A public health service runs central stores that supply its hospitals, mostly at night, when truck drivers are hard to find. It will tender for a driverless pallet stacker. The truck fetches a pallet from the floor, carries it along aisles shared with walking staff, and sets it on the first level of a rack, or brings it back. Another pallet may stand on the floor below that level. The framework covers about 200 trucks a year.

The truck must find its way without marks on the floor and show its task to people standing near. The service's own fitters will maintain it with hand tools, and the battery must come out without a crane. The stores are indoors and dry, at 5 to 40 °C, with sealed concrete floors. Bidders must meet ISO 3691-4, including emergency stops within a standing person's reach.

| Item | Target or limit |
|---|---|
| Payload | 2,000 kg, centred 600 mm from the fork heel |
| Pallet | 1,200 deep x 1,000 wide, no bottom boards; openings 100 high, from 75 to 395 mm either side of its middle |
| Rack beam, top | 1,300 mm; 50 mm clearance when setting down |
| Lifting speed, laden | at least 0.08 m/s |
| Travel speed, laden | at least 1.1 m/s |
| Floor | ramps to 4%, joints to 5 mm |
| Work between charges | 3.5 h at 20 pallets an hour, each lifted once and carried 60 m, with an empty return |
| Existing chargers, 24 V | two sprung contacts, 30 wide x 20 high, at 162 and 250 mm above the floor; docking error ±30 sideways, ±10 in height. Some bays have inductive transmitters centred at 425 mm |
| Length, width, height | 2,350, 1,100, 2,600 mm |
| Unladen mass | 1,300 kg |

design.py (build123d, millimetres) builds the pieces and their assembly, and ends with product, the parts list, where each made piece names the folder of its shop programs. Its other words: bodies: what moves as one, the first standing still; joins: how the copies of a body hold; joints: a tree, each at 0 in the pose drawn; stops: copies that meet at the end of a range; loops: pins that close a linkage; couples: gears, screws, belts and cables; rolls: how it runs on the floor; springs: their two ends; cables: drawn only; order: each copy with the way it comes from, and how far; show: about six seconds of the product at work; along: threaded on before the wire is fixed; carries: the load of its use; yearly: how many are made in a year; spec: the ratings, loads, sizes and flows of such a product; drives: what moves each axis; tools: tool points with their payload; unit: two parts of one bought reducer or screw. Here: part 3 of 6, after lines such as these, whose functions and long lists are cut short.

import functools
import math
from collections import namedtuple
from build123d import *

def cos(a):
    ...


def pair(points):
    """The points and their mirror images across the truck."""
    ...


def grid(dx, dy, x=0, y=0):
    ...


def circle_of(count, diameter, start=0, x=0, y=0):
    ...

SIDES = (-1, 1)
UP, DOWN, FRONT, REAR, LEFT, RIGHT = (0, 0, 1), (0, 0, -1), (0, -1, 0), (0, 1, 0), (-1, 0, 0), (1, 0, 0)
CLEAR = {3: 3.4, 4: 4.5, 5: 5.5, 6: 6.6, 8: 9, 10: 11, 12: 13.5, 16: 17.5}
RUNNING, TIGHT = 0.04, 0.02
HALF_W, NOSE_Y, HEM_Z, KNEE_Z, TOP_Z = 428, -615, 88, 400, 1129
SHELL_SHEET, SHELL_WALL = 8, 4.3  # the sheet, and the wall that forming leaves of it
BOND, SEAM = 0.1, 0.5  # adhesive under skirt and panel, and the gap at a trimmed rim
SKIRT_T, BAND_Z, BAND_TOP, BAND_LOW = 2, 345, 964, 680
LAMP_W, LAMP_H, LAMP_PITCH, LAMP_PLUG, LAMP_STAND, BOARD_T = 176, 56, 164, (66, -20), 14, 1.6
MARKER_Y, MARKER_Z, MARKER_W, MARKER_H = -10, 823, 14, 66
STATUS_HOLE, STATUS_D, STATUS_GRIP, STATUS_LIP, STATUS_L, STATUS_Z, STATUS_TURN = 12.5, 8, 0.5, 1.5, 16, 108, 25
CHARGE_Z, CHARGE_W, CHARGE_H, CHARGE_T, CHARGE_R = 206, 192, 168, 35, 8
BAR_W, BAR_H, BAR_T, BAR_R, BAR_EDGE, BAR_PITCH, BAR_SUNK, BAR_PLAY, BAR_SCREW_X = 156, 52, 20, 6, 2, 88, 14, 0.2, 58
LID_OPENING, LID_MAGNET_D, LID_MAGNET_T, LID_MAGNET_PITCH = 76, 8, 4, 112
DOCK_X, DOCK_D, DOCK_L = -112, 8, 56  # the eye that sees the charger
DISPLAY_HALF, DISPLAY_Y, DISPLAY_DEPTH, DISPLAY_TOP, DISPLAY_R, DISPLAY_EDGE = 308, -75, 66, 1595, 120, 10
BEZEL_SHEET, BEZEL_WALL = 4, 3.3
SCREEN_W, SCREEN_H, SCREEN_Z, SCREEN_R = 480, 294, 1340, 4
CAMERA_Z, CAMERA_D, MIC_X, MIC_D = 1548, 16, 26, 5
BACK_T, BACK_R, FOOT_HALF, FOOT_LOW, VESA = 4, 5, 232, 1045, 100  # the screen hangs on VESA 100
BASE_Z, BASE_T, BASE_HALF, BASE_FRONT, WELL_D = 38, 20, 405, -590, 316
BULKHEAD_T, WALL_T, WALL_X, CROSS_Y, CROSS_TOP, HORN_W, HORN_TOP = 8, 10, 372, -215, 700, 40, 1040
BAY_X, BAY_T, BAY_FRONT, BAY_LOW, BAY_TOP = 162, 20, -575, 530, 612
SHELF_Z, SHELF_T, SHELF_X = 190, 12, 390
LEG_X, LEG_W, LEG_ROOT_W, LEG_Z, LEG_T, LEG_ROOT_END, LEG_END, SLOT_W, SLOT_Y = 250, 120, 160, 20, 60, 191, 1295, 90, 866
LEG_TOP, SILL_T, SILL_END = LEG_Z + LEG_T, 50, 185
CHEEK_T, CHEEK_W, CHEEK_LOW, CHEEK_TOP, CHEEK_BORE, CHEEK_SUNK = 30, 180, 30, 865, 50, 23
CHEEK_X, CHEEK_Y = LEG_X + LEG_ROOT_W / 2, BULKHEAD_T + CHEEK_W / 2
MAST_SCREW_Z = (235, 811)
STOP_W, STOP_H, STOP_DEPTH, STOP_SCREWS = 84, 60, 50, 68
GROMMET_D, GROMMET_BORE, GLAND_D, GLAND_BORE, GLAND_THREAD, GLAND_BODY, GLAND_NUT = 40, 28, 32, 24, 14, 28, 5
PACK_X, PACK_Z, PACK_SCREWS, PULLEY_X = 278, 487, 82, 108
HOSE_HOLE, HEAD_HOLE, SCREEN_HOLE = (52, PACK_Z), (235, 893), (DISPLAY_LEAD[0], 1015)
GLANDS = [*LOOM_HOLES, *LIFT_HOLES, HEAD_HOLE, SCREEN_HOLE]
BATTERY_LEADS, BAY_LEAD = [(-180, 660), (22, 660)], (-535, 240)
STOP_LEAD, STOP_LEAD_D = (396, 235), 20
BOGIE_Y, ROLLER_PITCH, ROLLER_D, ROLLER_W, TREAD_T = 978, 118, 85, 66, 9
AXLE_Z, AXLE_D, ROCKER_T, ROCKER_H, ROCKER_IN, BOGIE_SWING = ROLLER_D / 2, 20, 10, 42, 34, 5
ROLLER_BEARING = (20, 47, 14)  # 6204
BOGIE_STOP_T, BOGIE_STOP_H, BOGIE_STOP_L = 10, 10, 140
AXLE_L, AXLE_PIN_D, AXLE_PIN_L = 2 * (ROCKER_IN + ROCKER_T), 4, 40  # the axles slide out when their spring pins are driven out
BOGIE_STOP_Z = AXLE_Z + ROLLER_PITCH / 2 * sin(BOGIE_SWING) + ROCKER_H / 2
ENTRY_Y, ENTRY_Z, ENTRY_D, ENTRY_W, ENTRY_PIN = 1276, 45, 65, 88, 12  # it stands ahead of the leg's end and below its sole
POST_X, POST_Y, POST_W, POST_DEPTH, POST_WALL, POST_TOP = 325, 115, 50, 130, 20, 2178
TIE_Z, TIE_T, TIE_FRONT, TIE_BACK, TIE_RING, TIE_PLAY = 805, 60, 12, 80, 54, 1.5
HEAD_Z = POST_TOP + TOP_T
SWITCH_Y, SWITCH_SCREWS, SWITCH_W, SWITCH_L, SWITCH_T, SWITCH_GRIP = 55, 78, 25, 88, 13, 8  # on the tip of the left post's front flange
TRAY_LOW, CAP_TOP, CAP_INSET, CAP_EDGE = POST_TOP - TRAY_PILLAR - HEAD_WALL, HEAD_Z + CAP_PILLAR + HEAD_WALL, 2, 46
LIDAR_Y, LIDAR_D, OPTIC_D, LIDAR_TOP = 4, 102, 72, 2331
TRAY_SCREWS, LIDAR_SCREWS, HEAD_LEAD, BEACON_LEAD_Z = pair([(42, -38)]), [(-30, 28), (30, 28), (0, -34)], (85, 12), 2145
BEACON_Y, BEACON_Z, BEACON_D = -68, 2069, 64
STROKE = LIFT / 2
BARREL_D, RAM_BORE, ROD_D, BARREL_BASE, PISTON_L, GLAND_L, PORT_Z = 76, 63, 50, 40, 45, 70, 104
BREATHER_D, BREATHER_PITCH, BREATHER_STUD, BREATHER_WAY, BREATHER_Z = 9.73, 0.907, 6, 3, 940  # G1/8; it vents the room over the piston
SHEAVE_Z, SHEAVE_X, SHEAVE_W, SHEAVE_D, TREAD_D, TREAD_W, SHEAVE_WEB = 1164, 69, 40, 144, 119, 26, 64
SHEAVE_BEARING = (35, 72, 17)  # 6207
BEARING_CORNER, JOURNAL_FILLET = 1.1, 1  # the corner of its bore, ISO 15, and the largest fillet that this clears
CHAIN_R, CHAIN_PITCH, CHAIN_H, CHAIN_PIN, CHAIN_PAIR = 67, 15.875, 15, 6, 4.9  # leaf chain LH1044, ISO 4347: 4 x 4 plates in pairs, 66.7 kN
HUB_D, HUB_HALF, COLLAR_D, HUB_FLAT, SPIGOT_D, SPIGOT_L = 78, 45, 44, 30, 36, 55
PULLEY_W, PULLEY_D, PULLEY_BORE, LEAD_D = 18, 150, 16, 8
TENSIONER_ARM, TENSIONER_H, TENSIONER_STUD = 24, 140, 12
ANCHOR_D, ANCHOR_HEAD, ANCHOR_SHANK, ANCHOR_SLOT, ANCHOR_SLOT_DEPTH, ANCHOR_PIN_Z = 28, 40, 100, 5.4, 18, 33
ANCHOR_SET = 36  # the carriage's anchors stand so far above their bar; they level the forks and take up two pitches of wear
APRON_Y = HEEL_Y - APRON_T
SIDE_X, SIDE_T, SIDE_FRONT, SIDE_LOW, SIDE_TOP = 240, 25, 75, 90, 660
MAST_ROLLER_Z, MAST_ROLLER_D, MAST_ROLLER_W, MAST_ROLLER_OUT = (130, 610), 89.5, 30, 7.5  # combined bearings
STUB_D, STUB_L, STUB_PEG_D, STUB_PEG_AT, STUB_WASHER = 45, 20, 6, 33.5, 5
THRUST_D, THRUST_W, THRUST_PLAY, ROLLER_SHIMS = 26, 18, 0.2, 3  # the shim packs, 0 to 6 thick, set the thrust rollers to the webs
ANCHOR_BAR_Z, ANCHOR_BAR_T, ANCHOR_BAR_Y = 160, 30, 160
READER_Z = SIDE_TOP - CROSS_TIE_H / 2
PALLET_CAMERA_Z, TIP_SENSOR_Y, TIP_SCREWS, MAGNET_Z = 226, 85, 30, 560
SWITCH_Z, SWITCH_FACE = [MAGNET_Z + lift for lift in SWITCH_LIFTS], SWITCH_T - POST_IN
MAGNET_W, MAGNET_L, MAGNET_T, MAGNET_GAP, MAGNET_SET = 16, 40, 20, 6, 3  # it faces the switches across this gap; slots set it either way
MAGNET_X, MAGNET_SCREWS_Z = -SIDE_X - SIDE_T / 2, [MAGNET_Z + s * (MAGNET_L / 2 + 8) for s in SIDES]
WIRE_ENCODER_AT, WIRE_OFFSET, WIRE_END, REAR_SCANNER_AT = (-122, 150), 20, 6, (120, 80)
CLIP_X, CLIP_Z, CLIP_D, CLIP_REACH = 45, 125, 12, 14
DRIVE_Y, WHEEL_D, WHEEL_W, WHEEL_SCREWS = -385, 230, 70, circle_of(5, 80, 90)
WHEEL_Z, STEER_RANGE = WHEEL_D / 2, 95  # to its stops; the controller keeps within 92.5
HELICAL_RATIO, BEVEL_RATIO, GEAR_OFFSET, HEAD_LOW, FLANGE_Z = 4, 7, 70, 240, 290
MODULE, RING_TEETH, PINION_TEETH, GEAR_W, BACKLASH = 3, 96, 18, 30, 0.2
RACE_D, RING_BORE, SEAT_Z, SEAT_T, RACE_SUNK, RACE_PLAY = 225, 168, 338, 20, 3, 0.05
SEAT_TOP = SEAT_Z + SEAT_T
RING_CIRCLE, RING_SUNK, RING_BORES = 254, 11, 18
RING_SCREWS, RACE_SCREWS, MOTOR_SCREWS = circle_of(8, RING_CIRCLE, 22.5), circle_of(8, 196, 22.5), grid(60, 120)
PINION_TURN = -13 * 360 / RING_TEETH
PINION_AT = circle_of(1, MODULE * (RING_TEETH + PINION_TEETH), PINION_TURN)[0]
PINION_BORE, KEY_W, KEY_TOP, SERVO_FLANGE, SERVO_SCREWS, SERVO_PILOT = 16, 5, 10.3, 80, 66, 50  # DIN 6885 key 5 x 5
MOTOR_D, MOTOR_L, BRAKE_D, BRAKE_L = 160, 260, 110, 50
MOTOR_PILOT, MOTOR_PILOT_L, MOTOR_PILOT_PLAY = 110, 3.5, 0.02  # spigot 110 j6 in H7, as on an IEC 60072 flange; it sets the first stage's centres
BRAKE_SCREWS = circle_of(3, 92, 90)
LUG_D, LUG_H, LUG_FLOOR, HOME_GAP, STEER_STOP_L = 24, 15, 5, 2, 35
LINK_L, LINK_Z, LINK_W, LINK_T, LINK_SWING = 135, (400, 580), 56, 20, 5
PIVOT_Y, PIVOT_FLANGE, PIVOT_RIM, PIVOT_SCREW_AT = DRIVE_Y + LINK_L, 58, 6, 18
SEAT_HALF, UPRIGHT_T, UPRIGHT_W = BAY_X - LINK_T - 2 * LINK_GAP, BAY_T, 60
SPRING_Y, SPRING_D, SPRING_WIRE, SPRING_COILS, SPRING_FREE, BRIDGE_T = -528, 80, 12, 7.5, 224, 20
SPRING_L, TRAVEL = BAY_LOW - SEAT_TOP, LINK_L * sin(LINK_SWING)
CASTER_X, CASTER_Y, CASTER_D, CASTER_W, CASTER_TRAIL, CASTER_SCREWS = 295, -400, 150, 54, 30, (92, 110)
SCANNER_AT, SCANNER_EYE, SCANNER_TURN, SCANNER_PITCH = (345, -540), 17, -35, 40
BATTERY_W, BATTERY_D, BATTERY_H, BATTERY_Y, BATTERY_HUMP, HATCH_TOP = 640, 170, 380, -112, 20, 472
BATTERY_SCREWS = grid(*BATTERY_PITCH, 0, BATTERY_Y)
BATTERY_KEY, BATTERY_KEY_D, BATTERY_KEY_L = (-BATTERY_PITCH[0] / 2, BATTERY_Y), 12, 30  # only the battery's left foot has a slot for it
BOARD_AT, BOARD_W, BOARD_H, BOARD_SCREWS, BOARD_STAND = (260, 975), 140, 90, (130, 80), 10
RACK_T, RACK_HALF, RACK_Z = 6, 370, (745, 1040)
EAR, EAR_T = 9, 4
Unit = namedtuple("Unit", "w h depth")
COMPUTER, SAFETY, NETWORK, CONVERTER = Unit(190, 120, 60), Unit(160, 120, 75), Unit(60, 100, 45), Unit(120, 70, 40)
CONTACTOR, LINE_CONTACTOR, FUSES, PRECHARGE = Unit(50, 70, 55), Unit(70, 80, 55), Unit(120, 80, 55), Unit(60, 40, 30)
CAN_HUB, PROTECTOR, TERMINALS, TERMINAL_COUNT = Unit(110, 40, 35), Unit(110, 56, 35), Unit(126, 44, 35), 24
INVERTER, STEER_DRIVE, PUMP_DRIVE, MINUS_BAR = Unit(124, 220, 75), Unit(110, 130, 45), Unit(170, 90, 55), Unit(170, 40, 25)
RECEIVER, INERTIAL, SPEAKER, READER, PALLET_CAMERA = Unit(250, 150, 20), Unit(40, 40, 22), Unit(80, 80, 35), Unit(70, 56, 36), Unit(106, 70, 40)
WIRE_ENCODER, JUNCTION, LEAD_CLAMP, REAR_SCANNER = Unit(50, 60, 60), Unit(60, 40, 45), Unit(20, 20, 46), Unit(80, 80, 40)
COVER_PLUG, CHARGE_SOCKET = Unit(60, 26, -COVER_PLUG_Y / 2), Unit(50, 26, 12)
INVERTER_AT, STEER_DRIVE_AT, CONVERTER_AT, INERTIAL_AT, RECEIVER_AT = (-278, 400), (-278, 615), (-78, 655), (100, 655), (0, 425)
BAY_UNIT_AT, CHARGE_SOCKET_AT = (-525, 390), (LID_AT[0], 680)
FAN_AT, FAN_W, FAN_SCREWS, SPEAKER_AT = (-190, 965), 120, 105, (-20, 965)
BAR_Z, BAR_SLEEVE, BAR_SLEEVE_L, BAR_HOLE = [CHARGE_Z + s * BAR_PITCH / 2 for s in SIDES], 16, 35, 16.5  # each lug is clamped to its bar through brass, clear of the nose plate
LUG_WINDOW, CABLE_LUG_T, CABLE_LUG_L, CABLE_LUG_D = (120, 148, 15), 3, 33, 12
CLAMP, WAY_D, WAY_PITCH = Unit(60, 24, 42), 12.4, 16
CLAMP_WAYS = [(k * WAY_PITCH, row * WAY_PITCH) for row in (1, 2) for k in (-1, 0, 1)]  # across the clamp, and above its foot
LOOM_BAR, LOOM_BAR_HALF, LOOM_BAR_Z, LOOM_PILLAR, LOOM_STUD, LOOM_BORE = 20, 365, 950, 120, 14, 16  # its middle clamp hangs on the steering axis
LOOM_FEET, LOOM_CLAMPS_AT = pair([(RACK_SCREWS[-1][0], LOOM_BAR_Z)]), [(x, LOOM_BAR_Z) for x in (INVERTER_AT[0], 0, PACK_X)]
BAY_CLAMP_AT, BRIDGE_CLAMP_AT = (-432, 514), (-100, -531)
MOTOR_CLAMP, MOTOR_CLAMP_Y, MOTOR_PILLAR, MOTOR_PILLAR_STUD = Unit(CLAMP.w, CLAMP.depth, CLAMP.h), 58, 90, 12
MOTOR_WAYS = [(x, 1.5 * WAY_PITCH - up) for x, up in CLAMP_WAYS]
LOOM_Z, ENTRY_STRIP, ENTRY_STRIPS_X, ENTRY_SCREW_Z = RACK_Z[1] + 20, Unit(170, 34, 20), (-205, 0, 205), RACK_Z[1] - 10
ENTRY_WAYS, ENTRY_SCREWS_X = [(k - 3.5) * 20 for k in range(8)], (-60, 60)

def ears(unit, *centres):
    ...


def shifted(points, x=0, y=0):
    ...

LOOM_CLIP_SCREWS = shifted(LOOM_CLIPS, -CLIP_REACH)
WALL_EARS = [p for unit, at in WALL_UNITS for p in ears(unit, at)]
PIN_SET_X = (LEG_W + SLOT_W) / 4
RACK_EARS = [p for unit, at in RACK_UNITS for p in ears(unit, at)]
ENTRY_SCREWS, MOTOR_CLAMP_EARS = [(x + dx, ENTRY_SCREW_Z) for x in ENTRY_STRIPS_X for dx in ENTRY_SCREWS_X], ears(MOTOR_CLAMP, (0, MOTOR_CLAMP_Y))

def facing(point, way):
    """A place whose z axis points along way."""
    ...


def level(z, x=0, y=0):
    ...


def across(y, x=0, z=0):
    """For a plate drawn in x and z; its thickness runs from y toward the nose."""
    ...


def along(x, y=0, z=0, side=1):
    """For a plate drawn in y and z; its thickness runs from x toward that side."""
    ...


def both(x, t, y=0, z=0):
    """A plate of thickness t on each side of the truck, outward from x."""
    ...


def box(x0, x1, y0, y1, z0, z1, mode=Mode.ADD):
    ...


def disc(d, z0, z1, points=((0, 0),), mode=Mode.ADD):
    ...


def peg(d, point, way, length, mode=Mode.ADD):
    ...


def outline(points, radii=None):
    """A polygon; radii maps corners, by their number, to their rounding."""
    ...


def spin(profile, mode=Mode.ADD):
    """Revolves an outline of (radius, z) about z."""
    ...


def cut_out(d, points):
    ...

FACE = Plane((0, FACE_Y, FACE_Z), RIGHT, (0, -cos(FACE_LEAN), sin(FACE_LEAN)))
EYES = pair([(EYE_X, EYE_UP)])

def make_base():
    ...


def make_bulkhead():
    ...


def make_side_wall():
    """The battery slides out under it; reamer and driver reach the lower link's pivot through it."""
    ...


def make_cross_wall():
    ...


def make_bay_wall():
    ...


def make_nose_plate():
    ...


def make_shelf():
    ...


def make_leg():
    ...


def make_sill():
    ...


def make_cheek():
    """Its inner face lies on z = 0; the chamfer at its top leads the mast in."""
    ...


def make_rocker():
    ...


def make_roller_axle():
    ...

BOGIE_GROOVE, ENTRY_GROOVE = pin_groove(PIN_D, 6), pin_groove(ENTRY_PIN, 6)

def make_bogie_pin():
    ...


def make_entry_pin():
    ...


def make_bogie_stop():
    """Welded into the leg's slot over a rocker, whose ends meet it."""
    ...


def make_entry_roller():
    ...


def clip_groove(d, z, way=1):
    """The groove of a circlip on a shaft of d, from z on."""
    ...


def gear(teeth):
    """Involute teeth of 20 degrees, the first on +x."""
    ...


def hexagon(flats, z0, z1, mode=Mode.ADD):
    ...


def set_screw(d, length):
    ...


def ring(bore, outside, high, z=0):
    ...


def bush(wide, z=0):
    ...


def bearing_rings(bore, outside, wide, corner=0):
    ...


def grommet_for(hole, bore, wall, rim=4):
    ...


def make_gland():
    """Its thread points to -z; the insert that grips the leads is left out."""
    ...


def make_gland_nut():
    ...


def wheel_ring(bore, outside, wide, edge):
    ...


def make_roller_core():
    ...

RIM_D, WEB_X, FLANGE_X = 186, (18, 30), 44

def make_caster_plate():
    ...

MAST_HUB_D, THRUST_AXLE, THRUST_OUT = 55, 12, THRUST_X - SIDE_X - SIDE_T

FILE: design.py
def make_mast_roller_hub():
    """z = 0 is the side plate's face; a peg in its flange keeps the thrust roller's axle level."""
    r, end = STUB_D / 2 - TIGHT, MAST_ROLLER_OUT + MAST_ROLLER_W
    with BuildPart() as p:
        spin([(0, -STUB_L), (r - 1, -STUB_L), (r, 1 - STUB_L), (r, ROLLER_SHIMS), (STUB_PEG_AT + 5, ROLLER_SHIMS), (STUB_PEG_AT + 5, MAST_ROLLER_OUT - 0.3),
              (MAST_HUB_D / 2, MAST_ROLLER_OUT - 0.3), (MAST_HUB_D / 2, end), (0, end)])
        disc(STUB_PEG_D - 0.2, -10, ROLLER_SHIMS, [(0, STUB_PEG_AT)])
        disc(12, -STUB_L, 5, mode=Mode.SUBTRACT)
        with Locations((0, 0, THRUST_OUT)):
            Box(THRUST_W + 0.4, THRUST_D + 2, THRUST_D + 2, mode=Mode.SUBTRACT)
            Cylinder(THRUST_AXLE / 2, THRUST_W + 2, rotation=(0, 90, 0))
    return p.part


def make_mast_roller():
    with BuildPart() as p:
        disc(MAST_ROLLER_D, 0, MAST_ROLLER_W)
        fillet(p.edges().sort_by(Axis.Z)[-1], 3)
        disc(MAST_HUB_D + 0.6, 0, MAST_ROLLER_W, mode=Mode.SUBTRACT)
    return p.part


# ---- Bought drive parts; z is the height above the floor unless the part stands on its flange
CASE_X, INPUT_D = (45, 125), 28


def make_gear_case():
    seat, floor = MOTOR_PILOT / 2, FLANGE_Z - MOTOR_PILOT_L - 0.5
    with BuildPart() as p:
        disc(280, FLANGE_Z - 20, FLANGE_Z)
        disc(176, HEAD_LOW, FLANGE_Z)
        disc(132, HEAD_LOW, FLANGE_Z, [(GEAR_OFFSET, 0)])
        box(*CASE_X, -50, 50, WHEEL_Z, HEAD_LOW)
        peg(160, (CASE_X[0], 0, WHEEL_Z), RIGHT, CASE_X[1] - CASE_X[0])
        disc(116, HEAD_LOW + 10, FLANGE_Z - 10, [(GEAR_OFFSET, 0)], Mode.SUBTRACT)
        disc(INPUT_D + 4, HEAD_LOW + 8, FLANGE_Z, mode=Mode.SUBTRACT)
        spin([(0, floor), (seat, floor), (seat, FLANGE_Z - 0.5), (seat + 0.5, FLANGE_Z), (0, FLANGE_Z)], Mode.SUBTRACT)  # the motor's pilot
        disc(25, WHEEL_Z + 60, HEAD_LOW + 10, [(GEAR_OFFSET, 0)], Mode.SUBTRACT)
        peg(146, (CASE_X[0] + 10, 0, WHEEL_Z), RIGHT, 45, Mode.SUBTRACT)
        peg(45, (CASE_X[0], 0, WHEEL_Z), RIGHT, 74, Mode.SUBTRACT)
        add(ring(RING_BORE + 30, RACE_D + 0.2 - RACE_PLAY, 4, FLANGE_Z))  # the spigot that centres the ring gear
        disc(CLEAR[8], HEAD_LOW, FLANGE_Z, MOTOR_SCREWS, Mode.SUBTRACT)
        disc(10, FLANGE_Z - 20, FLANGE_Z, RING_SCREWS, Mode.SUBTRACT)
    return p.part


def make_wheel_shaft():
    """With the bevel wheel; along z like the wheel."""
    face = lambda r: GEAR_OFFSET + r / BEVEL_RATIO + 0.5
    with BuildPart() as p:
        spin([(0, WEB_X[0]), (24.95, WEB_X[0]), (24.95, WEB_X[1]), (55, WEB_X[1]), (55, FLANGE_X), (22.45, FLANGE_X), (22.45, face(50)), (50, face(50)),
              (70, face(70)), (70, 99.5), (22.45, 99.5), (22.45, 118.5), (0, 118.5)])
        disc(10, WEB_X[1], FLANGE_X, WHEEL_SCREWS, Mode.SUBTRACT)
    return p.part


def make_bevel_shaft():
    with BuildPart() as p:
        spin([(0, WHEEL_Z + 50), (50 / BEVEL_RATIO, WHEEL_Z + 50), (70 / BEVEL_RATIO, WHEEL_Z + 70), (70 / BEVEL_RATIO, WHEEL_Z + 75), (12.45, WHEEL_Z + 75),
              (12.45, HEAD_LOW + 10.5), (55.5, HEAD_LOW + 10.5), (55.5, FLANGE_Z - 10.5), (0, FLANGE_Z - 10.5)])
    return p.part


MOTOR_SHAFT, MOTOR_STUB = 16, 32


def make_input_pinion():
    with BuildPart() as p:
        disc(INPUT_D, HEAD_LOW + 8.5, FLANGE_Z - MOTOR_PILOT_L - 1)
        disc(MOTOR_SHAFT, FLANGE_Z - MOTOR_STUB - 2, FLANGE_Z, mode=Mode.SUBTRACT)
    return p.part

def make_motor_stator():
    r, pilot = MOTOR_D / 2, (MOTOR_PILOT - MOTOR_PILOT_PLAY) / 2
    with BuildPart() as p:
        spin([(12.55, -MOTOR_PILOT_L), (pilot - 0.5, -MOTOR_PILOT_L), (pilot, 0.5 - MOTOR_PILOT_L), (pilot, 0),
              (r, 0), (r, 30), (r - 5, 30), (r - 5, MOTOR_L - 30), (r, MOTOR_L - 30), (r, MOTOR_L), (12.55, MOTOR_L), (12.55, MOTOR_L - 22),
              (46, MOTOR_L - 22), (46, 22), (12.55, 22)])
        with Locations((0, 0, MOTOR_L / 2)):
            with PolarLocations(r - 4, 24):
                Box(7, 4, MOTOR_L - 60)
        box(-26, 26, 58, 74, MOTOR_L, MOTOR_L + 16)
        disc(8, 0, 18, MOTOR_SCREWS, Mode.SUBTRACT)
        disc(6, MOTOR_L - 14, MOTOR_L, BRAKE_SCREWS + MOTOR_CLAMP_EARS, Mode.SUBTRACT)
    return p.part


def make_motor_rotor():
    with BuildPart() as p:
        disc(MOTOR_SHAFT, -MOTOR_STUB, 0)
        disc(25, 0, MOTOR_L)
        disc(91, 22.5, MOTOR_L - 22.5)
        disc(20, MOTOR_L, MOTOR_L + BRAKE_L - 5)
        disc(10, MOTOR_L, MOTOR_L + BRAKE_L + 20)
    return p.part


ENCODER_D, ENCODER_SCREWS = 58, circle_of(2, 68)


def make_brake():
    with BuildPart() as p:
        disc(BRAKE_D, 0, BRAKE_L)
        spin([(BRAKE_D / 2 - 3, 10), (BRAKE_D, 10), (BRAKE_D, 16), (BRAKE_D / 2 - 3, 16)], Mode.SUBTRACT)
        disc(20.5, 0, BRAKE_L, mode=Mode.SUBTRACT)
        disc(CLEAR[6], 0, BRAKE_L, BRAKE_SCREWS, Mode.SUBTRACT)
        disc(3, BRAKE_L - 8, BRAKE_L, ENCODER_SCREWS, Mode.SUBTRACT)
    return p.part


def make_encoder():
    with BuildPart() as p:
        disc(ENCODER_D, 0, 34)
        box(-39, 39, -6, 6, 0, 2)
        disc(10.2, 0, 24, mode=Mode.SUBTRACT)
        disc(CLEAR[3], 0, 2, ENCODER_SCREWS, Mode.SUBTRACT)
    return p.part


def make_ring_gear():
    with BuildPart() as p:
        extrude(gear(RING_TEETH), amount=GEAR_W, dir=UP)
        disc(RACE_D + 0.2, 0, GEAR_W, mode=Mode.SUBTRACT)
        with Locations(*[(x, y, GEAR_W) for x, y in RING_SCREWS]):
            CounterBoreHole(CLEAR[10] / 2, RING_BORES / 2, RING_SUNK)
    return p.part


RACE_TOP = SEAT_Z + RACE_SUNK - FLANGE_Z


def make_ring_race():
    with BuildPart() as p:
        disc(RACE_D, 5, RACE_TOP)
        disc(RING_BORE, 5, RACE_TOP, mode=Mode.SUBTRACT)
        disc(10, RACE_TOP - 25, RACE_TOP, RACE_SCREWS, Mode.SUBTRACT)
    return p.part


SERVO_FLANGE_T, SERVO_L, PINION_Z = 10, 215, FLANGE_Z + 1


def make_servo():
    with BuildPart() as p:
        with BuildSketch():
            RectangleRounded(SERVO_FLANGE, SERVO_FLANGE, 6)
            cut_out(CLEAR[6], grid(SERVO_SCREWS, SERVO_SCREWS))
        extrude(amount=SERVO_FLANGE_T)
        pilot = (SERVO_PILOT - RUNNING) / 2
        spin([(11.05, -SEAT_T), (pilot, -SEAT_T), (pilot, 0), (32, 0), (32, 85), (28, 85), (28, 92), (31, 92), (31, SERVO_L - 30),
              (27, SERVO_L - 30), (27, SERVO_L), (0, SERVO_L), (0, 30), (11.05, 30)])
        disc(22.1, -SEAT_T, 30, mode=Mode.SUBTRACT)
    return p.part


def make_servo_shaft():
    """z = 0 is the pinion's underside."""
    with BuildPart() as p:
        disc(PINION_BORE - 0.02, 0.5, GEAR_W)
        disc(22, GEAR_W, SEAT_TOP - PINION_Z + 29.5)
        box(KEY_TOP - 0.3 - KEY_W, PINION_BORE, (TIGHT - KEY_W) / 2, (KEY_W - TIGHT) / 2, 4, GEAR_W - 4, Mode.SUBTRACT)
        disc(5, 0, 16, mode=Mode.SUBTRACT)
    return p.part


RING_HEADS = FLANGE_Z + GEAR_W - RING_SUNK
HOME_TIP = FLANGE_Z + GEAR_W + LUG_H + HOME_GAP - SEAT_TOP


def make_home_switch():
    with BuildPart() as p:
        disc(12, HOME_TIP, 28)
    return p.part


# ---- Bought lift parts
BORE_TOP = BARREL_BASE + PISTON_L + STROKE
PORT_D, SWITCH_PORT_D, PORT_PITCH = 16.66, 13.16, 1.337  # G3/8 and G1/4
ELBOW_OUT, ELBOW_TAIL, PUMP_NECK = 14, 18, 16


def make_barrel():
    r, bore, rod = BARREL_D / 2, RAM_BORE / 2, ROD_D / 2 + 0.05
    with BuildPart() as p:
        spin([(0, 0), (r, 0), (r, BORE_TOP + GLAND_L - 6), (r - 6, BORE_TOP + GLAND_L), (rod, BORE_TOP + GLAND_L), (rod, BORE_TOP), (bore, BORE_TOP), (bore, BARREL_BASE), (0, BARREL_BASE)])
        disc(12, 0, 26, mode=Mode.SUBTRACT)
        peg(PORT_D, (r, 0, PORT_Z - LEG_TOP), LEFT, 16, Mode.SUBTRACT)
        disc(8, PORT_Z - LEG_TOP, BARREL_BASE, [(r - 14, 0)], Mode.SUBTRACT)
        peg(BREATHER_D, (0, -r, BREATHER_Z - LEG_TOP), REAR, BREATHER_STUD + BREATHER_WAY, Mode.SUBTRACT)
        disc(BREATHER_WAY, BORE_TOP, BREATHER_Z - LEG_TOP, [(0, BREATHER_STUD + BREATHER_WAY - r)], Mode.SUBTRACT)
    return p.part


def make_breather():
    """Its thread points to -z; the sintered disc in its bore is left out."""
    with BuildPart() as p:
        disc(BREATHER_D, -BREATHER_STUD, 0)
        hexagon(13, 0, 6)
        Hole(2.5)
    return p.part


def make_rod():
    shoulder = SHEAVE_Z - HUB_FLAT - LEG_TOP
    with BuildPart() as p:
        disc(RAM_BORE - 0.1, BARREL_BASE, BARREL_BASE + PISTON_L)
        disc(ROD_D, BARREL_BASE, shoulder)
        disc(SPIGOT_D - RUNNING, shoulder, shoulder + SPIGOT_L)
    return p.part


def elbow(neck=0):
    """Its stud points to -z, its hose tail to +y."""
    with BuildPart() as p:
        disc(PORT_D, -11, 0)
        if neck:
            disc(24, 0, neck)
        box(-12, 12, -12, 12, neck, neck + ELBOW_OUT + 12)
        peg(14, (0, 0, neck + ELBOW_OUT), REAR, ELBOW_TAIL)
    return p.part


SLACK_SWITCH_L = 45


def make_slack_switch():
    with BuildPart() as p:
        disc(SWITCH_PORT_D, -11, 0)
        hexagon(22, 0, 12)
        disc(21, 12, SLACK_SWITCH_L)
    return p.part


def make_tensioner():
    """A spring in its pot draws down the arm that is clamped on the lead; the arm points to -x."""
    with BuildPart() as p:
        disc(8, -TENSIONER_STUD, TENSIONER_H)
        hexagon(19, 0, 8)
        disc(19, 8, TENSIONER_H - 20)
        box(-TENSIONER_ARM - 8, 8, -8, 8, TENSIONER_H - 16, TENSIONER_H)
        disc(LEAD_D + 0.2, 0, TENSIONER_H, [(-TENSIONER_ARM, 0)], Mode.SUBTRACT)
    return p.part


CHAIN_LINKS = 7


def make_chain_end():
    """The first links of a leaf chain; its end pin lies along x at z = 0."""
    with BuildPart() as p:
        for k in range(CHAIN_LINKS):
            for x, half in ([(0, 2 * CHAIN_PAIR)] if k % 2 else pair([(CHAIN_PAIR, CHAIN_PAIR / 2)])):
                with BuildSketch(Plane.YZ.offset(x)):
                    with Locations((0, k * CHAIN_PITCH), (0, (k + 1) * CHAIN_PITCH)):
                        Circle(CHAIN_H / 2)
                    with Locations((0, (k + 0.5) * CHAIN_PITCH)):
                        Rectangle(CHAIN_H - 4, CHAIN_PITCH)
                extrude(amount=half, both=True)
        peg(CHAIN_PIN, (-ANCHOR_D / 2, 0, 0), RIGHT, ANCHOR_D, Mode.SUBTRACT)
    return p.part


def make_chain_pin():
    """Its head lies under z = 0."""
    with BuildPart() as p:
        disc(9, -2, 0)
        disc(CHAIN_PIN - 0.05, 0, ANCHOR_D + 3)
        clip_groove(CHAIN_PIN, ANCHOR_D)
    return p.part


BLOCK_HALF, PACK_AXIS, PACK_FRONT, SOLENOIDS_X, SOLENOID_L, SLACK_X = 32, (0, -75), -140, (-40, 2), 55, 42
PUMP_SCREWS = grid(106, 106, *PACK_AXIS)
NECK_D, NECK_BORE, NECK_H = 106, 96, 24
TANK_W, TANK_L, TANK_H, TANK_R, TANK_WALL, TANK_BACK = 160, 250, 205, 25, 3, -7  # filled with 6.1 L, it keeps 60 over the strainer when the ram has drawn its 2.35 L
TANK_TOP = -BLOCK_HALF - NECK_H
FILLER_AT, FILLER_D, FILLER_H, DIPSTICK_L = (45, -226), 30, 16, 45
TANK_PAD, TANK_PAD_AT = 50, (PACK_X, CASTER_Y - 10)
TANK_PAD_H = PACK_Z + TANK_TOP - TANK_H - SHELF_Z - SHELF_T
TANK_SCREWS = [((s * NECK_D / 2, PACK_AXIS[1], -BLOCK_HALF - NECK_H / 2), (s, 0, 0)) for s in SIDES]


def make_valve_block():
    """y = 0 is the face that is screwed on, with the pressure port; the gear pump and its strainer hang under it."""
    with BuildPart() as p:
        box(-62, 62, PACK_FRONT, 0, -BLOCK_HALF, BLOCK_HALF)
        for x in SOLENOIDS_X:
            peg(38, (x, PACK_FRONT, 0), FRONT, SOLENOID_L)
        peg(22, (62, PACK_FRONT + 30, 0), RIGHT, 22)
        peg(PORT_D, (0, 0, 0), FRONT, 14, Mode.SUBTRACT)
        peg(SWITCH_PORT_D, (SLACK_X, PACK_FRONT, 0), REAR, 14, Mode.SUBTRACT)
        disc(NECK_BORE, -BLOCK_HALF - NECK_H, -BLOCK_HALF, [PACK_AXIS])
        disc(64, -BLOCK_HALF - 95, -BLOCK_HALF, [PACK_AXIS])
        disc(16, -BLOCK_HALF - 185, -BLOCK_HALF, [PACK_AXIS])
        disc(56, -BLOCK_HALF - 210, -BLOCK_HALF - 185, [PACK_AXIS])
        disc(6, BLOCK_HALF - 16, BLOCK_HALF, PUMP_SCREWS, Mode.SUBTRACT)
        for x, z in circle_of(2, PACK_SCREWS):
            peg(10, (x, 0, z), FRONT, 20, Mode.SUBTRACT)
        for point, way in TANK_SCREWS:
            peg(6, point, -Vector(way), 20, Mode.SUBTRACT)
    return p.part


def make_pump_motor():
    with BuildPart() as p:
        with BuildSketch(Plane.XY.offset(BLOCK_HALF)):
            with Locations(PACK_AXIS):
                RectangleRounded(122, 122, 8)
            cut_out(CLEAR[6], PUMP_SCREWS)
        extrude(amount=8)
        disc(128, BLOCK_HALF, BLOCK_HALF + 190, [PACK_AXIS])
        disc(116, BLOCK_HALF + 190, BLOCK_HALF + 220, [PACK_AXIS])
        for x in (-30, 30):
            peg(10, (x, PACK_AXIS[1] - 45, BLOCK_HALF + 205), FRONT, 25)
    return p.part


def make_tank():
    """Hangs on the block by its neck, and reaches forward over the caster shelf; the filler stands on its roof."""
    with BuildPart() as p:
        for wall, mode in ((0, Mode.ADD), (TANK_WALL, Mode.SUBTRACT)):
            with BuildSketch(Plane.XY.offset(TANK_TOP - wall)):
                with Locations((0, TANK_BACK - TANK_L / 2)):
                    RectangleRounded(TANK_W - 2 * wall, TANK_L - 2 * wall, TANK_R - wall)
            extrude(amount=2 * wall - TANK_H, mode=mode)
        for at, outside, bore, high in ((PACK_AXIS, NECK_D, NECK_BORE, NECK_H), (FILLER_AT, FILLER_D + 8, FILLER_D, FILLER_H)):
            disc(outside, TANK_TOP, TANK_TOP + high, [at])
            disc(bore, TANK_TOP - TANK_WALL, TANK_TOP + high, [at], Mode.SUBTRACT)
        for point, way in TANK_SCREWS:
            peg(CLEAR[6], point, -Vector(way), 8, Mode.SUBTRACT)
    return p.part


def make_filler_cap():
    """Its thread points to -z; the tank breathes through it, and its dipstick's tip is the lowest level."""
    with BuildPart() as p:
        disc(FILLER_D + 12, 0, 16)
        fillet(p.edges().sort_by(Axis.Z)[-1], 4)
        disc(FILLER_D, -12, 0)
        disc(4, -FILLER_H - DIPSTICK_L, 0)
        disc(5, -12, 8, [(8, 0)], Mode.SUBTRACT)
        peg(5, (5, 0, 8), RIGHT, FILLER_D, Mode.SUBTRACT)
    return p.part


def make_tank_pad():
    with BuildPart() as p:
        disc(TANK_PAD, 0, TANK_PAD_H)
    return p.part


# ---- Bought electrics; each stands on its mounting face, z = 0
def housing(unit, screw=4):
    """A case with a screw ear at each end."""
    with BuildSketch() as case:
        RectangleRounded(unit.w, unit.h, 3)
    extrude(case.sketch, amount=unit.depth)
    box(-unit.w / 2 - 2 * EAR + 2, unit.w / 2 + 2 * EAR - 2, -10, 10, 0, EAR_T)
    disc(CLEAR[screw], 0, EAR_T, ears(unit, (0, 0)), Mode.SUBTRACT)


def rows(unit, count, *heights):
    """Places spread evenly over a unit's width."""
    return [(unit.w / (count + 0.5) * (k - (count - 1) / 2), y) for y in heights for k in range(count)]


SOCKET_DEPTH = 6


def sockets(unit, points, w=14, h=10):
    with Locations(*[(x, y, unit.depth) for x, y in points]):
        Box(w, h, 2 * SOCKET_DEPTH, mode=Mode.SUBTRACT)


def fins(unit, count, y0, y1):
    with Locations((0, (y0 + y1) / 2, unit.depth)):
        with GridLocations(unit.w / (count + 1), 0, count, 1):
            Box(5, y1 - y0, 20, mode=Mode.SUBTRACT)


STUD_H = 20  # two lugs, a washer and a nut
COMPUTER_PORTS, SAFETY_PORTS, NETWORK_PORTS = rows(COMPUTER, 7, -42), rows(SAFETY, 8, -45, -15, 15, 45), rows(NETWORK, 2, -30, 0, 30)
CONVERTER_PORTS, HUB_PORTS, PRECHARGE_PORTS = rows(CONVERTER, 3, -24), rows(CAN_HUB, 4, -9, 9), rows(PRECHARGE, 3, 0)
PROTECTOR_PORTS, TERMINAL_PORTS, TRUNK_PORT = rows(PROTECTOR, 4, -9, 9), rows(TERMINALS, 6, -10), (0, 10)
INVERTER_PORTS, STEER_PORTS, PUMP_PORTS = rows(INVERTER, 4, -70), rows(STEER_DRIVE, 5, 45), rows(PUMP_DRIVE, 3, -25)
POLES, LINE_POLES, COIL, LINE_COIL = [(0, -22), (0, 22)], pair([(20, 22)]), (16, 0), (12, -22)
FUSE_FEEDS, FUSE_WAYS = pair([(45, 22)]), [(x, -22) for x in (-45, -15, 15, 45)]
PHASES, RAILS = [(x, 90) for x in (-40, 0, 40)], [(x, 40) for x in (-30, 30)]
PUMP_STUDS, MINUS_STUDS = rows(PUMP_DRIVE, 3, 22), rows(MINUS_BAR, 8, 0)


def wired_unit(unit, ports=(), posts=(), screw=4, port=14, cooled=None):
    """A case with a socket for each lead, a stud for each heavy cable, and fins: their number, start and end."""
    with BuildPart() as p:
        housing(unit, screw)
        if cooled:
            fins(unit, *cooled)
        if ports:
            sockets(unit, ports, port)
        if posts:
            disc(8, unit.depth, unit.depth + STUD_H, posts)
    return p.part


def make_fuse_block():
    """One bar with two feed studs, and four strip fuses."""
    with BuildPart() as p:
        add(wired_unit(FUSES, posts=FUSE_FEEDS + FUSE_WAYS))
        with Locations(*[(x, 0, FUSES.depth) for x, y in FUSE_WAYS]):
            Box(14, 24, 3)
    return p.part


def make_protector():
    """One feed and seven ways, each with its own current limit and reset button."""
    with BuildPart() as p:
        add(wired_unit(PROTECTOR, PROTECTOR_PORTS))
        disc(6, PROTECTOR.depth, PROTECTOR.depth + 2, rows(PROTECTOR, len(PROTECTOR_PORTS) - 1, -21))
    return p.part


def make_terminal_strip():
    """Separate terminals side by side; each leads one pole of the six plugs below to its own pole of the trunk's plug above."""
    with BuildPart() as p:
        add(wired_unit(TERMINALS, TERMINAL_PORTS, port=17))
        sockets(TERMINALS, [TRUNK_PORT], TERMINALS.w - 8, 12)
        with Locations((0, 0, TERMINALS.depth)):
            with GridLocations(TERMINALS.w / TERMINAL_COUNT, 0, TERMINAL_COUNT - 1, 1):
                Box(0.6, TERMINALS.h, 2, mode=Mode.SUBTRACT)
    return p.part


def make_pallet_camera():
    """It lies in the fork plate's window."""
    with BuildPart() as p:
        with BuildSketch():
            RectangleRounded(PALLET_CAMERA.w, PALLET_CAMERA.h, 10)
        extrude(amount=-PALLET_CAMERA.depth)
        housing(PALLET_CAMERA._replace(depth=EAR_T), 6)
    return p.part


def make_lead_clamp():
    with BuildPart() as p:
        housing(LEAD_CLAMP, 6)
        peg(LEAD_D + 0.2, (0, -LEAD_CLAMP.h, APRON_Y - POST_Y - CHAIN_R), REAR, 2 * LEAD_CLAMP.h, Mode.SUBTRACT)
    return p.part


def make_loom_clamp():
    """Its ways run along y; the rubber inserts that fit them to each lead are left out."""
    with BuildPart() as p:
        housing(CLAMP)
        for x, z in CLAMP_WAYS:
            peg(WAY_D, (x, -CLAMP.h, z), REAR, 2 * CLAMP.h, Mode.SUBTRACT)
    return p.part


def make_motor_clamp():
    """Its ways run along z; inserts left out."""
    with BuildPart() as p:
        housing(MOTOR_CLAMP, 6)
        disc(WAY_D, 0, MOTOR_CLAMP.depth, MOTOR_WAYS, Mode.SUBTRACT)
    return p.part


def make_entry_strip():
    """Sits on the panel's top edge, y = 0, with its flange behind the panel; inserts left out."""
    half = ENTRY_STRIP.w / 2
    with BuildPart() as p:
        box(-half, half, 0, ENTRY_STRIP.h, RACK_T - ENTRY_STRIP.depth, RACK_T)
        box(-half, half, 2 * (ENTRY_SCREW_Z - RACK_Z[1]), 0, -EAR_T, 0)
        disc(WAY_D, -ENTRY_STRIP.depth, RACK_T, [(x, LOOM_Z - RACK_Z[1]) for x in ENTRY_WAYS], Mode.SUBTRACT)
        disc(CLEAR[4], -EAR_T, 0, [(x, ENTRY_SCREW_Z - RACK_Z[1]) for x in ENTRY_SCREWS_X], Mode.SUBTRACT)
    return p.part


def make_rear_scanner():
    """Its eye looks over the legs and under the raised forks."""
    with BuildPart() as p:
        housing(REAR_SCANNER, 5)
        disc(58, REAR_SCANNER.depth, 2 * REAR_SCANNER.depth)
        fillet(p.edges().sort_by(Axis.Z)[-1], 6)
    return p.part


def cover_connector(plug):
    """The plug's nose floats into the socket's mouth."""
    play, way, mode = (1, 1, Mode.ADD) if plug else (0, -1, Mode.SUBTRACT)
    w, h = COVER_PLUG.w / 2 - 4 - play, COVER_PLUG.h / 2 - 4 - play
    with BuildPart() as p:
        housing(COVER_PLUG, 6)
        box(-w, w, -h, h, COVER_PLUG.depth, COVER_PLUG.depth + way * (10 - play), mode)
    return p.part


CHARGE_SOCKET_L, SOCKET_POLE_X, SOCKET_PILOT_Y = 33, 12, 6


def make_charge_socket():
    with BuildPart() as p:
        housing(CHARGE_SOCKET)
        box(-CHARGE_SOCKET.w / 2 + 1, CHARGE_SOCKET.w / 2 - 1, -CHARGE_SOCKET.h / 2 + 1, CHARGE_SOCKET.h / 2 - 1, -CHARGE_SOCKET_L, 0)
        sockets(CHARGE_SOCKET, pair([(SOCKET_POLE_X, 0)]), 14, 14)
        sockets(CHARGE_SOCKET, [(0, SOCKET_PILOT_Y)], 6, 8)  # the plug's key enters here, and opens the pilot switch
    return p.part


def make_cable_lug():
    """Its barrel points to -x."""
    with BuildPart() as p:
        disc(17, 0, CABLE_LUG_T)
        box(14 - CABLE_LUG_L, 0, -5, 5, 0, CABLE_LUG_T)
        peg(CABLE_LUG_D, (-CABLE_LUG_L, 0, CABLE_LUG_D / 2), RIGHT, 16)
        disc(8.4, 0, CABLE_LUG_T, mode=Mode.SUBTRACT)
    return p.part


def make_dock_sensor():
    with BuildPart() as p:
        disc(DOCK_D, -DOCK_L, 0)
    return p.part


def make_reader():
    with BuildPart() as p:
        housing(READER)
        disc(34, READER.depth - 3, READER.depth, mode=Mode.SUBTRACT)
    return p.part


def make_wire_encoder():
    with BuildPart() as p:
        housing(WIRE_ENCODER, 5)
        disc(10, WIRE_ENCODER.depth, WIRE_ENCODER.depth + 8, [(0, WIRE_OFFSET)])
    return p.part


def make_wire_end():
    with BuildPart() as p:
        hexagon(7, -WIRE_END, 0)
        disc(4, 0, WIRE_END)
    return p.part


def make_cable_clip():
    """Its screw is at the origin, its loop lies along x."""
    with BuildPart() as p:
        box(-6, 6, -7, CLIP_REACH, 0, EAR_T)
        peg(CLIP_D, (-6, CLIP_REACH, CLIP_D / 2), RIGHT, 12)
        peg(5.4, (-6, CLIP_REACH, CLIP_D / 2), RIGHT, 12, Mode.SUBTRACT)
        disc(CLEAR[6], 0, EAR_T, mode=Mode.SUBTRACT)
    return p.part


FAN_T, FAN_GUARD_T = 25, 2


def make_fan():
    with BuildPart() as p:
        with BuildSketch():
            RectangleRounded(FAN_W, FAN_W, 6)
            cut_out(FAN_W - 6, [(0, 0)])
            cut_out(CLEAR[4], grid(FAN_SCREWS, FAN_SCREWS))
        extrude(amount=FAN_T)
        disc(44, 0, FAN_T)
        with Locations((0, 0, 2)):
            with PolarLocations(FAN_W / 3 - 1, 4):
                Box(FAN_W / 3, 6, 4)
    return p.part


def make_fan_guard():
    with BuildPart() as p:
        with BuildSketch():
            for d in range(FAN_W - 4, 10, -16):
                Circle(d / 2)
                Circle(d / 2 - 2, mode=Mode.SUBTRACT)
            for turn in (45, 135):
                Rectangle(FAN_SCREWS / cos(45), 3, rotation=turn)
            with Locations(*grid(FAN_SCREWS, FAN_SCREWS)):
                Circle(5)
                Circle(CLEAR[4] / 2, mode=Mode.SUBTRACT)
        extrude(amount=FAN_GUARD_T)
    return p.part


BATTERY_FOOT, BATTERY_PLUG, BATTERY_PLUG_X, PLUG_NOSE = 5, Unit(100, 50, 55), -230, 30


def make_battery():
    with BuildPart() as p:
        with BuildSketch():
            RectangleRounded(BATTERY_W, BATTERY_D, 8)
        extrude(amount=BATTERY_H)
        box(-BATTERY_W / 2 - 32, BATTERY_W / 2 + 32, 8 - BATTERY_D / 2, BATTERY_D / 2 - 8, 0, BATTERY_FOOT)
        box(-110, 50, -55, 55, BATTERY_H, BATTERY_H + BATTERY_HUMP)
        with BuildSketch(Plane.XY.offset(BATTERY_H * 2 / 3)):  # a handle at each end
            RectangleRounded(BATTERY_W + 88, 134, 20)
            RectangleRounded(BATTERY_W + 64, 110, 8, mode=Mode.SUBTRACT)
        extrude(amount=12)
        with BuildSketch():
            with Locations((BATTERY_KEY[0] - 10, 0)):
                SlotCenterToCenter(20, BATTERY_KEY_D + 1)
        extrude(amount=BATTERY_FOOT, mode=Mode.SUBTRACT)
        with Locations((BATTERY_PLUG_X, 0, BATTERY_H)):
            add(plug_nose(0), mode=Mode.SUBTRACT)
        disc(CLEAR[10], 0, BATTERY_FOOT, shifted(BATTERY_SCREWS, 0, -BATTERY_Y), Mode.SUBTRACT)
    return p.part


def plug_nose(grip):
    """Keyed by one cut corner."""
    w, h = BATTERY_PLUG.w / 2 - 8 + grip, BATTERY_PLUG.h / 2 - 8 + grip
    with BuildPart() as p:
        extrude(outline([(-w, -h), (w, -h), (w, h - 12), (w - 12, h), (-w, h)]), amount=PLUG_NOSE, dir=DOWN)
    return p.part


def make_battery_plug():
    with BuildPart() as p:
        with BuildSketch():
            RectangleRounded(BATTERY_PLUG.w, BATTERY_PLUG.h, 6)
        extrude(amount=BATTERY_PLUG.depth)
        add(plug_nose(TIGHT / 2))
    return p.part


def make_scanner():
    """Hangs from z = SHELF_Z; its eye looks out under the hem."""
    with BuildPart() as p:
        disc(70, HEM_Z - 4, SHELF_Z)
        disc(46, HEM_Z - 38, HEM_Z + 4, [(SCANNER_EYE, 0)])
        fillet(p.edges().sort_by(Axis.Z)[0], 6)
        disc(5, SHELF_Z - 12, SHELF_Z, circle_of(2, SCANNER_PITCH), Mode.SUBTRACT)
    return p.part


LIDAR_NECK = HEAD_Z + 52


def make_lidar_body():
    with BuildPart() as p:
        disc(LIDAR_D, HEAD_Z, LIDAR_NECK, [(0, LIDAR_Y)])
        disc(5, HEAD_Z, HEAD_Z + 14, LIDAR_SCREWS, Mode.SUBTRACT)
    return p.part


def make_lidar_optic():
    r = OPTIC_D / 2
    with BuildPart() as p:
        spin([(0, LIDAR_NECK), (r, LIDAR_NECK), (r, CAP_TOP + 4), (r - 5, CAP_TOP + 8), (r, LIDAR_TOP - 5), (r, LIDAR_TOP), (0, LIDAR_TOP)])
    return p.part


BEACON_BASE = 14


def make_beacon_base():
    with BuildPart() as p:
        disc(BEACON_D - 4, TRAY_LOW - BEACON_BASE, TRAY_LOW)
        disc(12, TRAY_LOW, TRAY_LOW + 14)
    return p.part


def make_beacon_dome():
    with BuildPart() as p:
        disc(BEACON_D, BEACON_Z - BEACON_D / 2, TRAY_LOW - BEACON_BASE)
        fillet(p.edges().sort_by(Axis.Z)[0], BEACON_D / 2 - 1)
    return p.part


SCREEN_FRONT = DISPLAY_DEPTH - BEZEL_WALL - 0.5


def make_monitor():
    with BuildPart() as p:
        box(-SCREEN_W / 2 - 13, SCREEN_W / 2 + 13, -SCREEN_H / 2 - 13, SCREEN_H / 2 + 13, 22, SCREEN_FRONT)
        box(-150, 150, -100, 100, 0, 22)
        disc(4, 0, 12, grid(VESA, VESA), Mode.SUBTRACT)
    return p.part


def make_screen():
    with BuildPart() as p:
        with BuildSketch(Plane.XY.offset(SCREEN_FRONT)):
            RectangleRounded(SCREEN_W, SCREEN_H, SCREEN_R)
        extrude(amount=BEZEL_WALL)
    return p.part


def make_camera():
    with BuildPart() as p:
        box(-36, 36, -13, 13, -18, 0)
        disc(CAMERA_D, 0, BEZEL_WALL + 1)
    return p.part


STOP_GRIP = 10


def make_stop_box():
    with BuildPart() as p:
        box(-STOP_W / 2, STOP_W / 2, -STOP_H / 2, STOP_H / 2, 0, STOP_DEPTH)
        fillet(p.edges().filter_by(Axis.Y).group_by(Axis.Z)[-1], 5)
        with Locations(*[(x, y, STOP_DEPTH) for x, y in circle_of(2, STOP_SCREWS)]):
            CounterBoreHole(CLEAR[5] / 2, 5, STOP_DEPTH - STOP_GRIP)
    return p.part


def make_stop_knob():
    with BuildPart() as p:
        disc(26, 0, 16)
        disc(42, 16, 32)
        fillet(p.edges().sort_by(Axis.Z)[-1], 8)
    return p.part


def panel_fitting(d, head, length):
    """A button or lamp; its head lies on z = 0."""
    with BuildPart() as p:
        disc(head, 0, 2.5)
        chamfer(p.edges().sort_by(Axis.Z)[-1], 1)
        disc(d, -length, 0)
    return p.part


def make_marker():
    with BuildPart() as p:
        with BuildSketch():
            RectangleRounded(MARKER_W, MARKER_H, 5)
        extrude(amount=6)
        fillet(p.faces().sort_by(Axis.Z)[-1].edges(), 3)
    return p.part


TIP_SENSOR_H = 20


def make_height_switch():
    with BuildPart() as p:
        box(-SWITCH_W / 2, SWITCH_W / 2, -SWITCH_L / 2, SWITCH_L / 2, 0, SWITCH_T)
        with Locations(*[(x, y, SWITCH_T) for x, y in circle_of(2, SWITCH_SCREWS, 90)]):
            CounterBoreHole(CLEAR[4] / 2, 4, SWITCH_T - SWITCH_GRIP)
    return p.part


def make_magnet():
    """Stands on the side plate's front edge; its pole looks to -x."""
    pole = SWITCH_FACE + MAGNET_GAP - MAGNET_X
    with BuildPart() as p:
        with BuildSketch():
            RectangleRounded(SIDE_T - 6, MAGNET_L + 30, 3)
            with Locations(*[(0, z - MAGNET_Z) for z in MAGNET_SCREWS_Z]):
                SlotCenterToCenter(2 * MAGNET_SET, CLEAR[4], mode=Mode.SUBTRACT)
        extrude(amount=EAR_T)
        box(pole, pole + MAGNET_W, -MAGNET_L / 2, MAGNET_L / 2, 0, MAGNET_T)
    return p.part


def make_lid_magnet():
    with BuildPart() as p:
        disc(LID_MAGNET_D, -LID_MAGNET_T, 0)
    return p.part


def make_tip_sensor():
    with BuildPart() as p:
        box(-11, 11, -22, 26, -TIP_SENSOR_H, 0)
        peg(14, (0, 26, -12), REAR, 12)
        disc(4, -12, 0, circle_of(2, TIP_SCREWS, 90), Mode.SUBTRACT)
    return p.part


# ---- Where the copies go
def screws_up(points, z, way=UP):
    return [facing((x, y, z), way) for x, y in points]


def screws_across(points, y, way=FRONT):
    return [facing((x, y, z), way) for x, z in points]


FLIP = Rot(0, 180, 0)
MAST_AT, DRIVE_AT = level(LEG_TOP, 0, POST_Y), level(0, 0, DRIVE_Y)
LEGS_X, CASTERS_X = [s * LEG_X for s in SIDES], [s * CASTER_X for s in SIDES]
ROLLERS = [(x, BOGIE_Y + s * ROLLER_PITCH / 2) for x in LEGS_X for s in SIDES]
MAST_ROLLERS = [(s, z) for s in SIDES for z in MAST_ROLLER_Z]
MAST_FIXINGS = [along(s * (CHEEK_X + CHEEK_T - CHEEK_SUNK), CHEEK_Y, z, s) for s in SIDES for z in MAST_SCREW_Z]
STUBS = [along(s * (SIDE_X + SIDE_T), POST_Y, z, s) for s, z in MAST_ROLLERS]
ROCKERS = [along(x + offset, BOGIE_Y, AXLE_Z) for x in LEGS_X for offset in (-ROCKER_IN - ROCKER_T, ROCKER_IN)]
ROLLER_SEATS = [along(x + s * (ROLLER_W / 2 - ROLLER_BEARING[2]), y, AXLE_Z, s) for x, y in ROLLERS for s in SIDES]
SHEAVE_SEATS = [along(s * SHEAVE_X + k * (SHEAVE_W / 2 - SHEAVE_BEARING[2]), POST_Y, SHEAVE_Z, k) for s in SIDES for k in SIDES]
CROSSHEAD_AT = Location(Plane((0, POST_Y, SHEAVE_Z), DOWN, RIGHT))
ANCHOR_TOPS = [(POST_Y - CHAIN_R, TIE_Z + TIE_T, TIE_T), (POST_Y + CHAIN_R, ANCHOR_BAR_Z + ANCHOR_BAR_T + ANCHOR_SET, ANCHOR_BAR_T + ANCHOR_SET)]
ANCHORS = [(level(z, s * SHEAVE_X, y), t) for y, z, t in ANCHOR_TOPS for s in SIDES]
PIVOTS = [along(s * x, y, z, s * out) for x, y, out in ((BAY_X + BAY_T, PIVOT_Y, 1), (SEAT_HALF - UPRIGHT_T, DRIVE_Y, -1)) for z in LINK_Z for s in SIDES]
SERVO_XY = (PINION_AT[0], DRIVE_Y + PINION_AT[1])
PINION_PLACE = level(PINION_Z, *SERVO_XY) * Rot(0, 0, PINION_TURN + 180 / PINION_TEETH)

WHEEL_AT, MOTOR_TOP = along(0, DRIVE_Y, WHEEL_Z), FLANGE_Z + MOTOR_L
NUT_Z = BAY_LOW + BRIDGE_T + round(TRAVEL, 1)
PACK_AT, RACK_Y, NOSE_FRONT = Pos(PACK_X, CROSS_Y, PACK_Z), CROSS_Y - RACK_T, BAY_FRONT - WALL_T
DISPLAY_AT, PANEL_AT = across(DISPLAY_Y), Location(FACE.offset(BOND))
LAMP_BACKS = [Location(FACE.offset(-SHELL_WALL)) * Pos(x, up, 0) for x, up in EYES]
LAMP_STANDS = [place * Pos(s * LAMP_PITCH / 2, 0, 0) * FLIP for place in LAMP_BACKS for s in SIDES]
BOARD_FEET = screws_across(grid(*BOARD_SCREWS, *BOARD_AT), RACK_Y)
STOP_BOXES = [along(s * (CHEEK_X + CHEEK_T), CHEEK_Y, MAST_SCREW_Z[0], s) for s in SIDES]
SKIN = BOND + SKIRT_T
STATUS_HEAD = SKIN + STATUS_LIP
UNIT_SCREWS = (screws_across(RACK_EARS, RACK_Y - EAR_T) + screws_across(WALL_EARS, CROSS_Y - EAR_T)
               + screws_across(ears(RECEIVER, RECEIVER_AT), NOSE_FRONT - EAR_T) + screws_across(ears(SPEAKER, SPEAKER_AT), -EAR_T))
UPRIGHT = Rot(0, 0, 90)
BAY_UNITS = [Location(Plane((s * (BAY_X + BAY_T), *BAY_UNIT_AT), UP, (s, 0, 0))) for s in SIDES]
BAR_BACK = NOSE_FRONT - CHARGE_T + BAR_SUNK
BAR_LUGS = [Location(Plane((0, BAR_BACK + BAR_SLEEVE_L, z), RIGHT, REAR)) for z in BAR_Z]
READER_AT = Location(Plane((0, APRON_Y, READER_Z), LEFT, REAR))
SCANNERS = [level(0, s * SCANNER_AT[0], SCANNER_AT[1]) * Rot(0, 0, 90 + s * (SCANNER_TURN - 90)) for s in SIDES]
LOOM_BAR_Y, MOTOR_CLAMP_Z = RACK_Y - LOOM_PILLAR, MOTOR_TOP + MOTOR_PILLAR
BAR_CLAMPS = [across(LOOM_BAR_Y - LOOM_BAR, *at) for at in LOOM_CLAMPS_AT]
BAY_CLAMPS = [along(s * (BAY_X + BAY_T), *BAY_CLAMP_AT, s) for s in SIDES]
BRIDGE_CLAMP = level(BAY_LOW + BRIDGE_T, *BRIDGE_CLAMP_AT) * UPRIGHT
LOOM_CLAMPS, MOTOR_CLAMP_AT = [*BAR_CLAMPS, *BAY_CLAMPS, BRIDGE_CLAMP], level(MOTOR_CLAMP_Z, 0, DRIVE_Y + MOTOR_CLAMP_Y)
WALL_CLIPS = [along(s * (WALL_X + WALL_T), *LOOM_CLIP_SCREWS[k], s) * Rot(0, 0, -90 * s) for s, k in ((-1, 0), (-1, 1), (1, 0))]


def copies(piece, places):
    return [place * piece for place in places]


if __name__ == "__main__":
    roller_inner, roller_outer = bearing_rings(*ROLLER_BEARING)
    sheave_inner, sheave_outer = bearing_rings(*SHEAVE_BEARING, BEARING_CORNER)
    assembly = Compound(children=[
        level(BASE_Z) * make_base(),  # Base-1
        across(BULKHEAD_T) * make_bulkhead(),  # Bulkhead-1
        across(CROSS_Y + WALL_T) * make_cross_wall(),  # Cross wall-1
        across(BAY_FRONT) * make_nose_plate(),  # Nose plate-1
        *copies(make_side_wall(), both(WALL_X, WALL_T)),  # Side wall
        *copies(make_bay_wall(), both(BAY_X, BAY_T)),  # Bay wall
        *copies(make_shelf(), [level(SHELF_Z + SHELF_T) * FLIP, level(SHELF_Z)]),  # Caster shelf
        *copies(make_leg(), [level(LEG_Z, x) for x in LEGS_X]),  # Leg
        level(LEG_TOP - SILL_T) * make_sill(),  # Sill-1
        *copies(make_cheek(), [along(s * CHEEK_X, CHEEK_Y, 0, s) for s in SIDES]),  # Cheek
        across(BULKHEAD_T, *HOSE_HOLE) * grommet_for(GROMMET_D, GROMMET_BORE, BULKHEAD_T),  # Grommet-1
        *copies(make_gland(), screws_across(GLANDS, 0)),  # Cable gland
        *copies(make_gland_nut(), screws_across(GLANDS, BULKHEAD_T, REAR)),  # Gland nut
        *copies(grommet_for(STOP_LEAD_D, 8, BULKHEAD_T, 3), [across(BULKHEAD_T, x, z) for x, z in pair([STOP_LEAD])]),  # Stop lead grommet
        *copies(grommet_for(GROMMET_D, GROMMET_BORE, WALL_T), screws_across(BATTERY_LEADS, CROSS_Y + WALL_T)),  # Battery lead grommet
        along(-BAY_X - BAY_T, *BAY_LEAD) * grommet_for(GROMMET_D, GROMMET_BORE, BAY_T),  # Bay grommet-1

        *copies(make_rocker(), ROCKERS),  # Rocker
        *copies(bush(ROCKER_T), ROCKERS),  # Rocker bush
        *copies(ring(2.4, AXLE_PIN_D + TIGHT, AXLE_PIN_L, -AXLE_PIN_L / 2), [level(AXLE_Z, x + s * (AXLE_L - ROCKER_T) / 2, y) for x, y in ROLLERS for s in SIDES]),  # Axle pin
        *copies(make_roller_axle(), [along(x - AXLE_L / 2, y, AXLE_Z) for x, y in ROLLERS]),  # Roller axle
        *copies(make_roller_core(), [along(x, y, AXLE_Z) for x, y in ROLLERS]),  # Roller core
        *copies(wheel_ring(ROLLER_D - 2 * TREAD_T, ROLLER_D, ROLLER_W, 4), [along(x, y, AXLE_Z) for x, y in ROLLERS]),  # Roller tread
        *copies(roller_inner, ROLLER_SEATS),  # Roller inner ring
        *copies(roller_outer, ROLLER_SEATS),  # Roller outer ring
        *copies(ring(AXLE_D + 0.1, 28, ROCKER_IN - ROLLER_W / 2, ROLLER_BEARING[2]), ROLLER_SEATS),  # Roller shim
        *copies(ring(AXLE_D + 0.2, 26, ROLLER_W - 2 * ROLLER_BEARING[2]), [along(x - ROLLER_W / 2 + ROLLER_BEARING[2], y, AXLE_Z) for x, y in ROLLERS]),  # Roller spacer
        *copies(make_bogie_pin(), [along(x - LEG_W / 2, BOGIE_Y, AXLE_Z) for x in LEGS_X]),  # Bogie pin
        *copies(set_screw(6, 25), [level(AXLE_Z + BOGIE_GROOVE[0] / 2 + 25, x + PIN_SET_X, BOGIE_Y) for x in LEGS_X]),  # Bogie set screw
        *copies(make_bogie_stop(), [level(BOGIE_STOP_Z, x + s * (SLOT_W - BOGIE_STOP_T) / 2, BOGIE_Y) for x in LEGS_X for s in SIDES]),  # Bogie stop
        *copies(make_entry_roller(), [along(x - ENTRY_W / 2, ENTRY_Y, ENTRY_Z) for x in LEGS_X]),  # Entry roller
        *copies(make_entry_pin(), [along(x - LEG_W / 2, ENTRY_Y, ENTRY_Z) for x in LEGS_X]),  # Entry pin
        *copies(set_screw(6, 25), [level(ENTRY_Z + ENTRY_GROOVE[0] / 2 + 25, x + PIN_SET_X, ENTRY_Y) for x in LEGS_X]),  # Entry set screw
        *copies(make_caster_plate(), [level(0, x, CASTER_Y) for x in CASTERS_X]),  # Caster plate
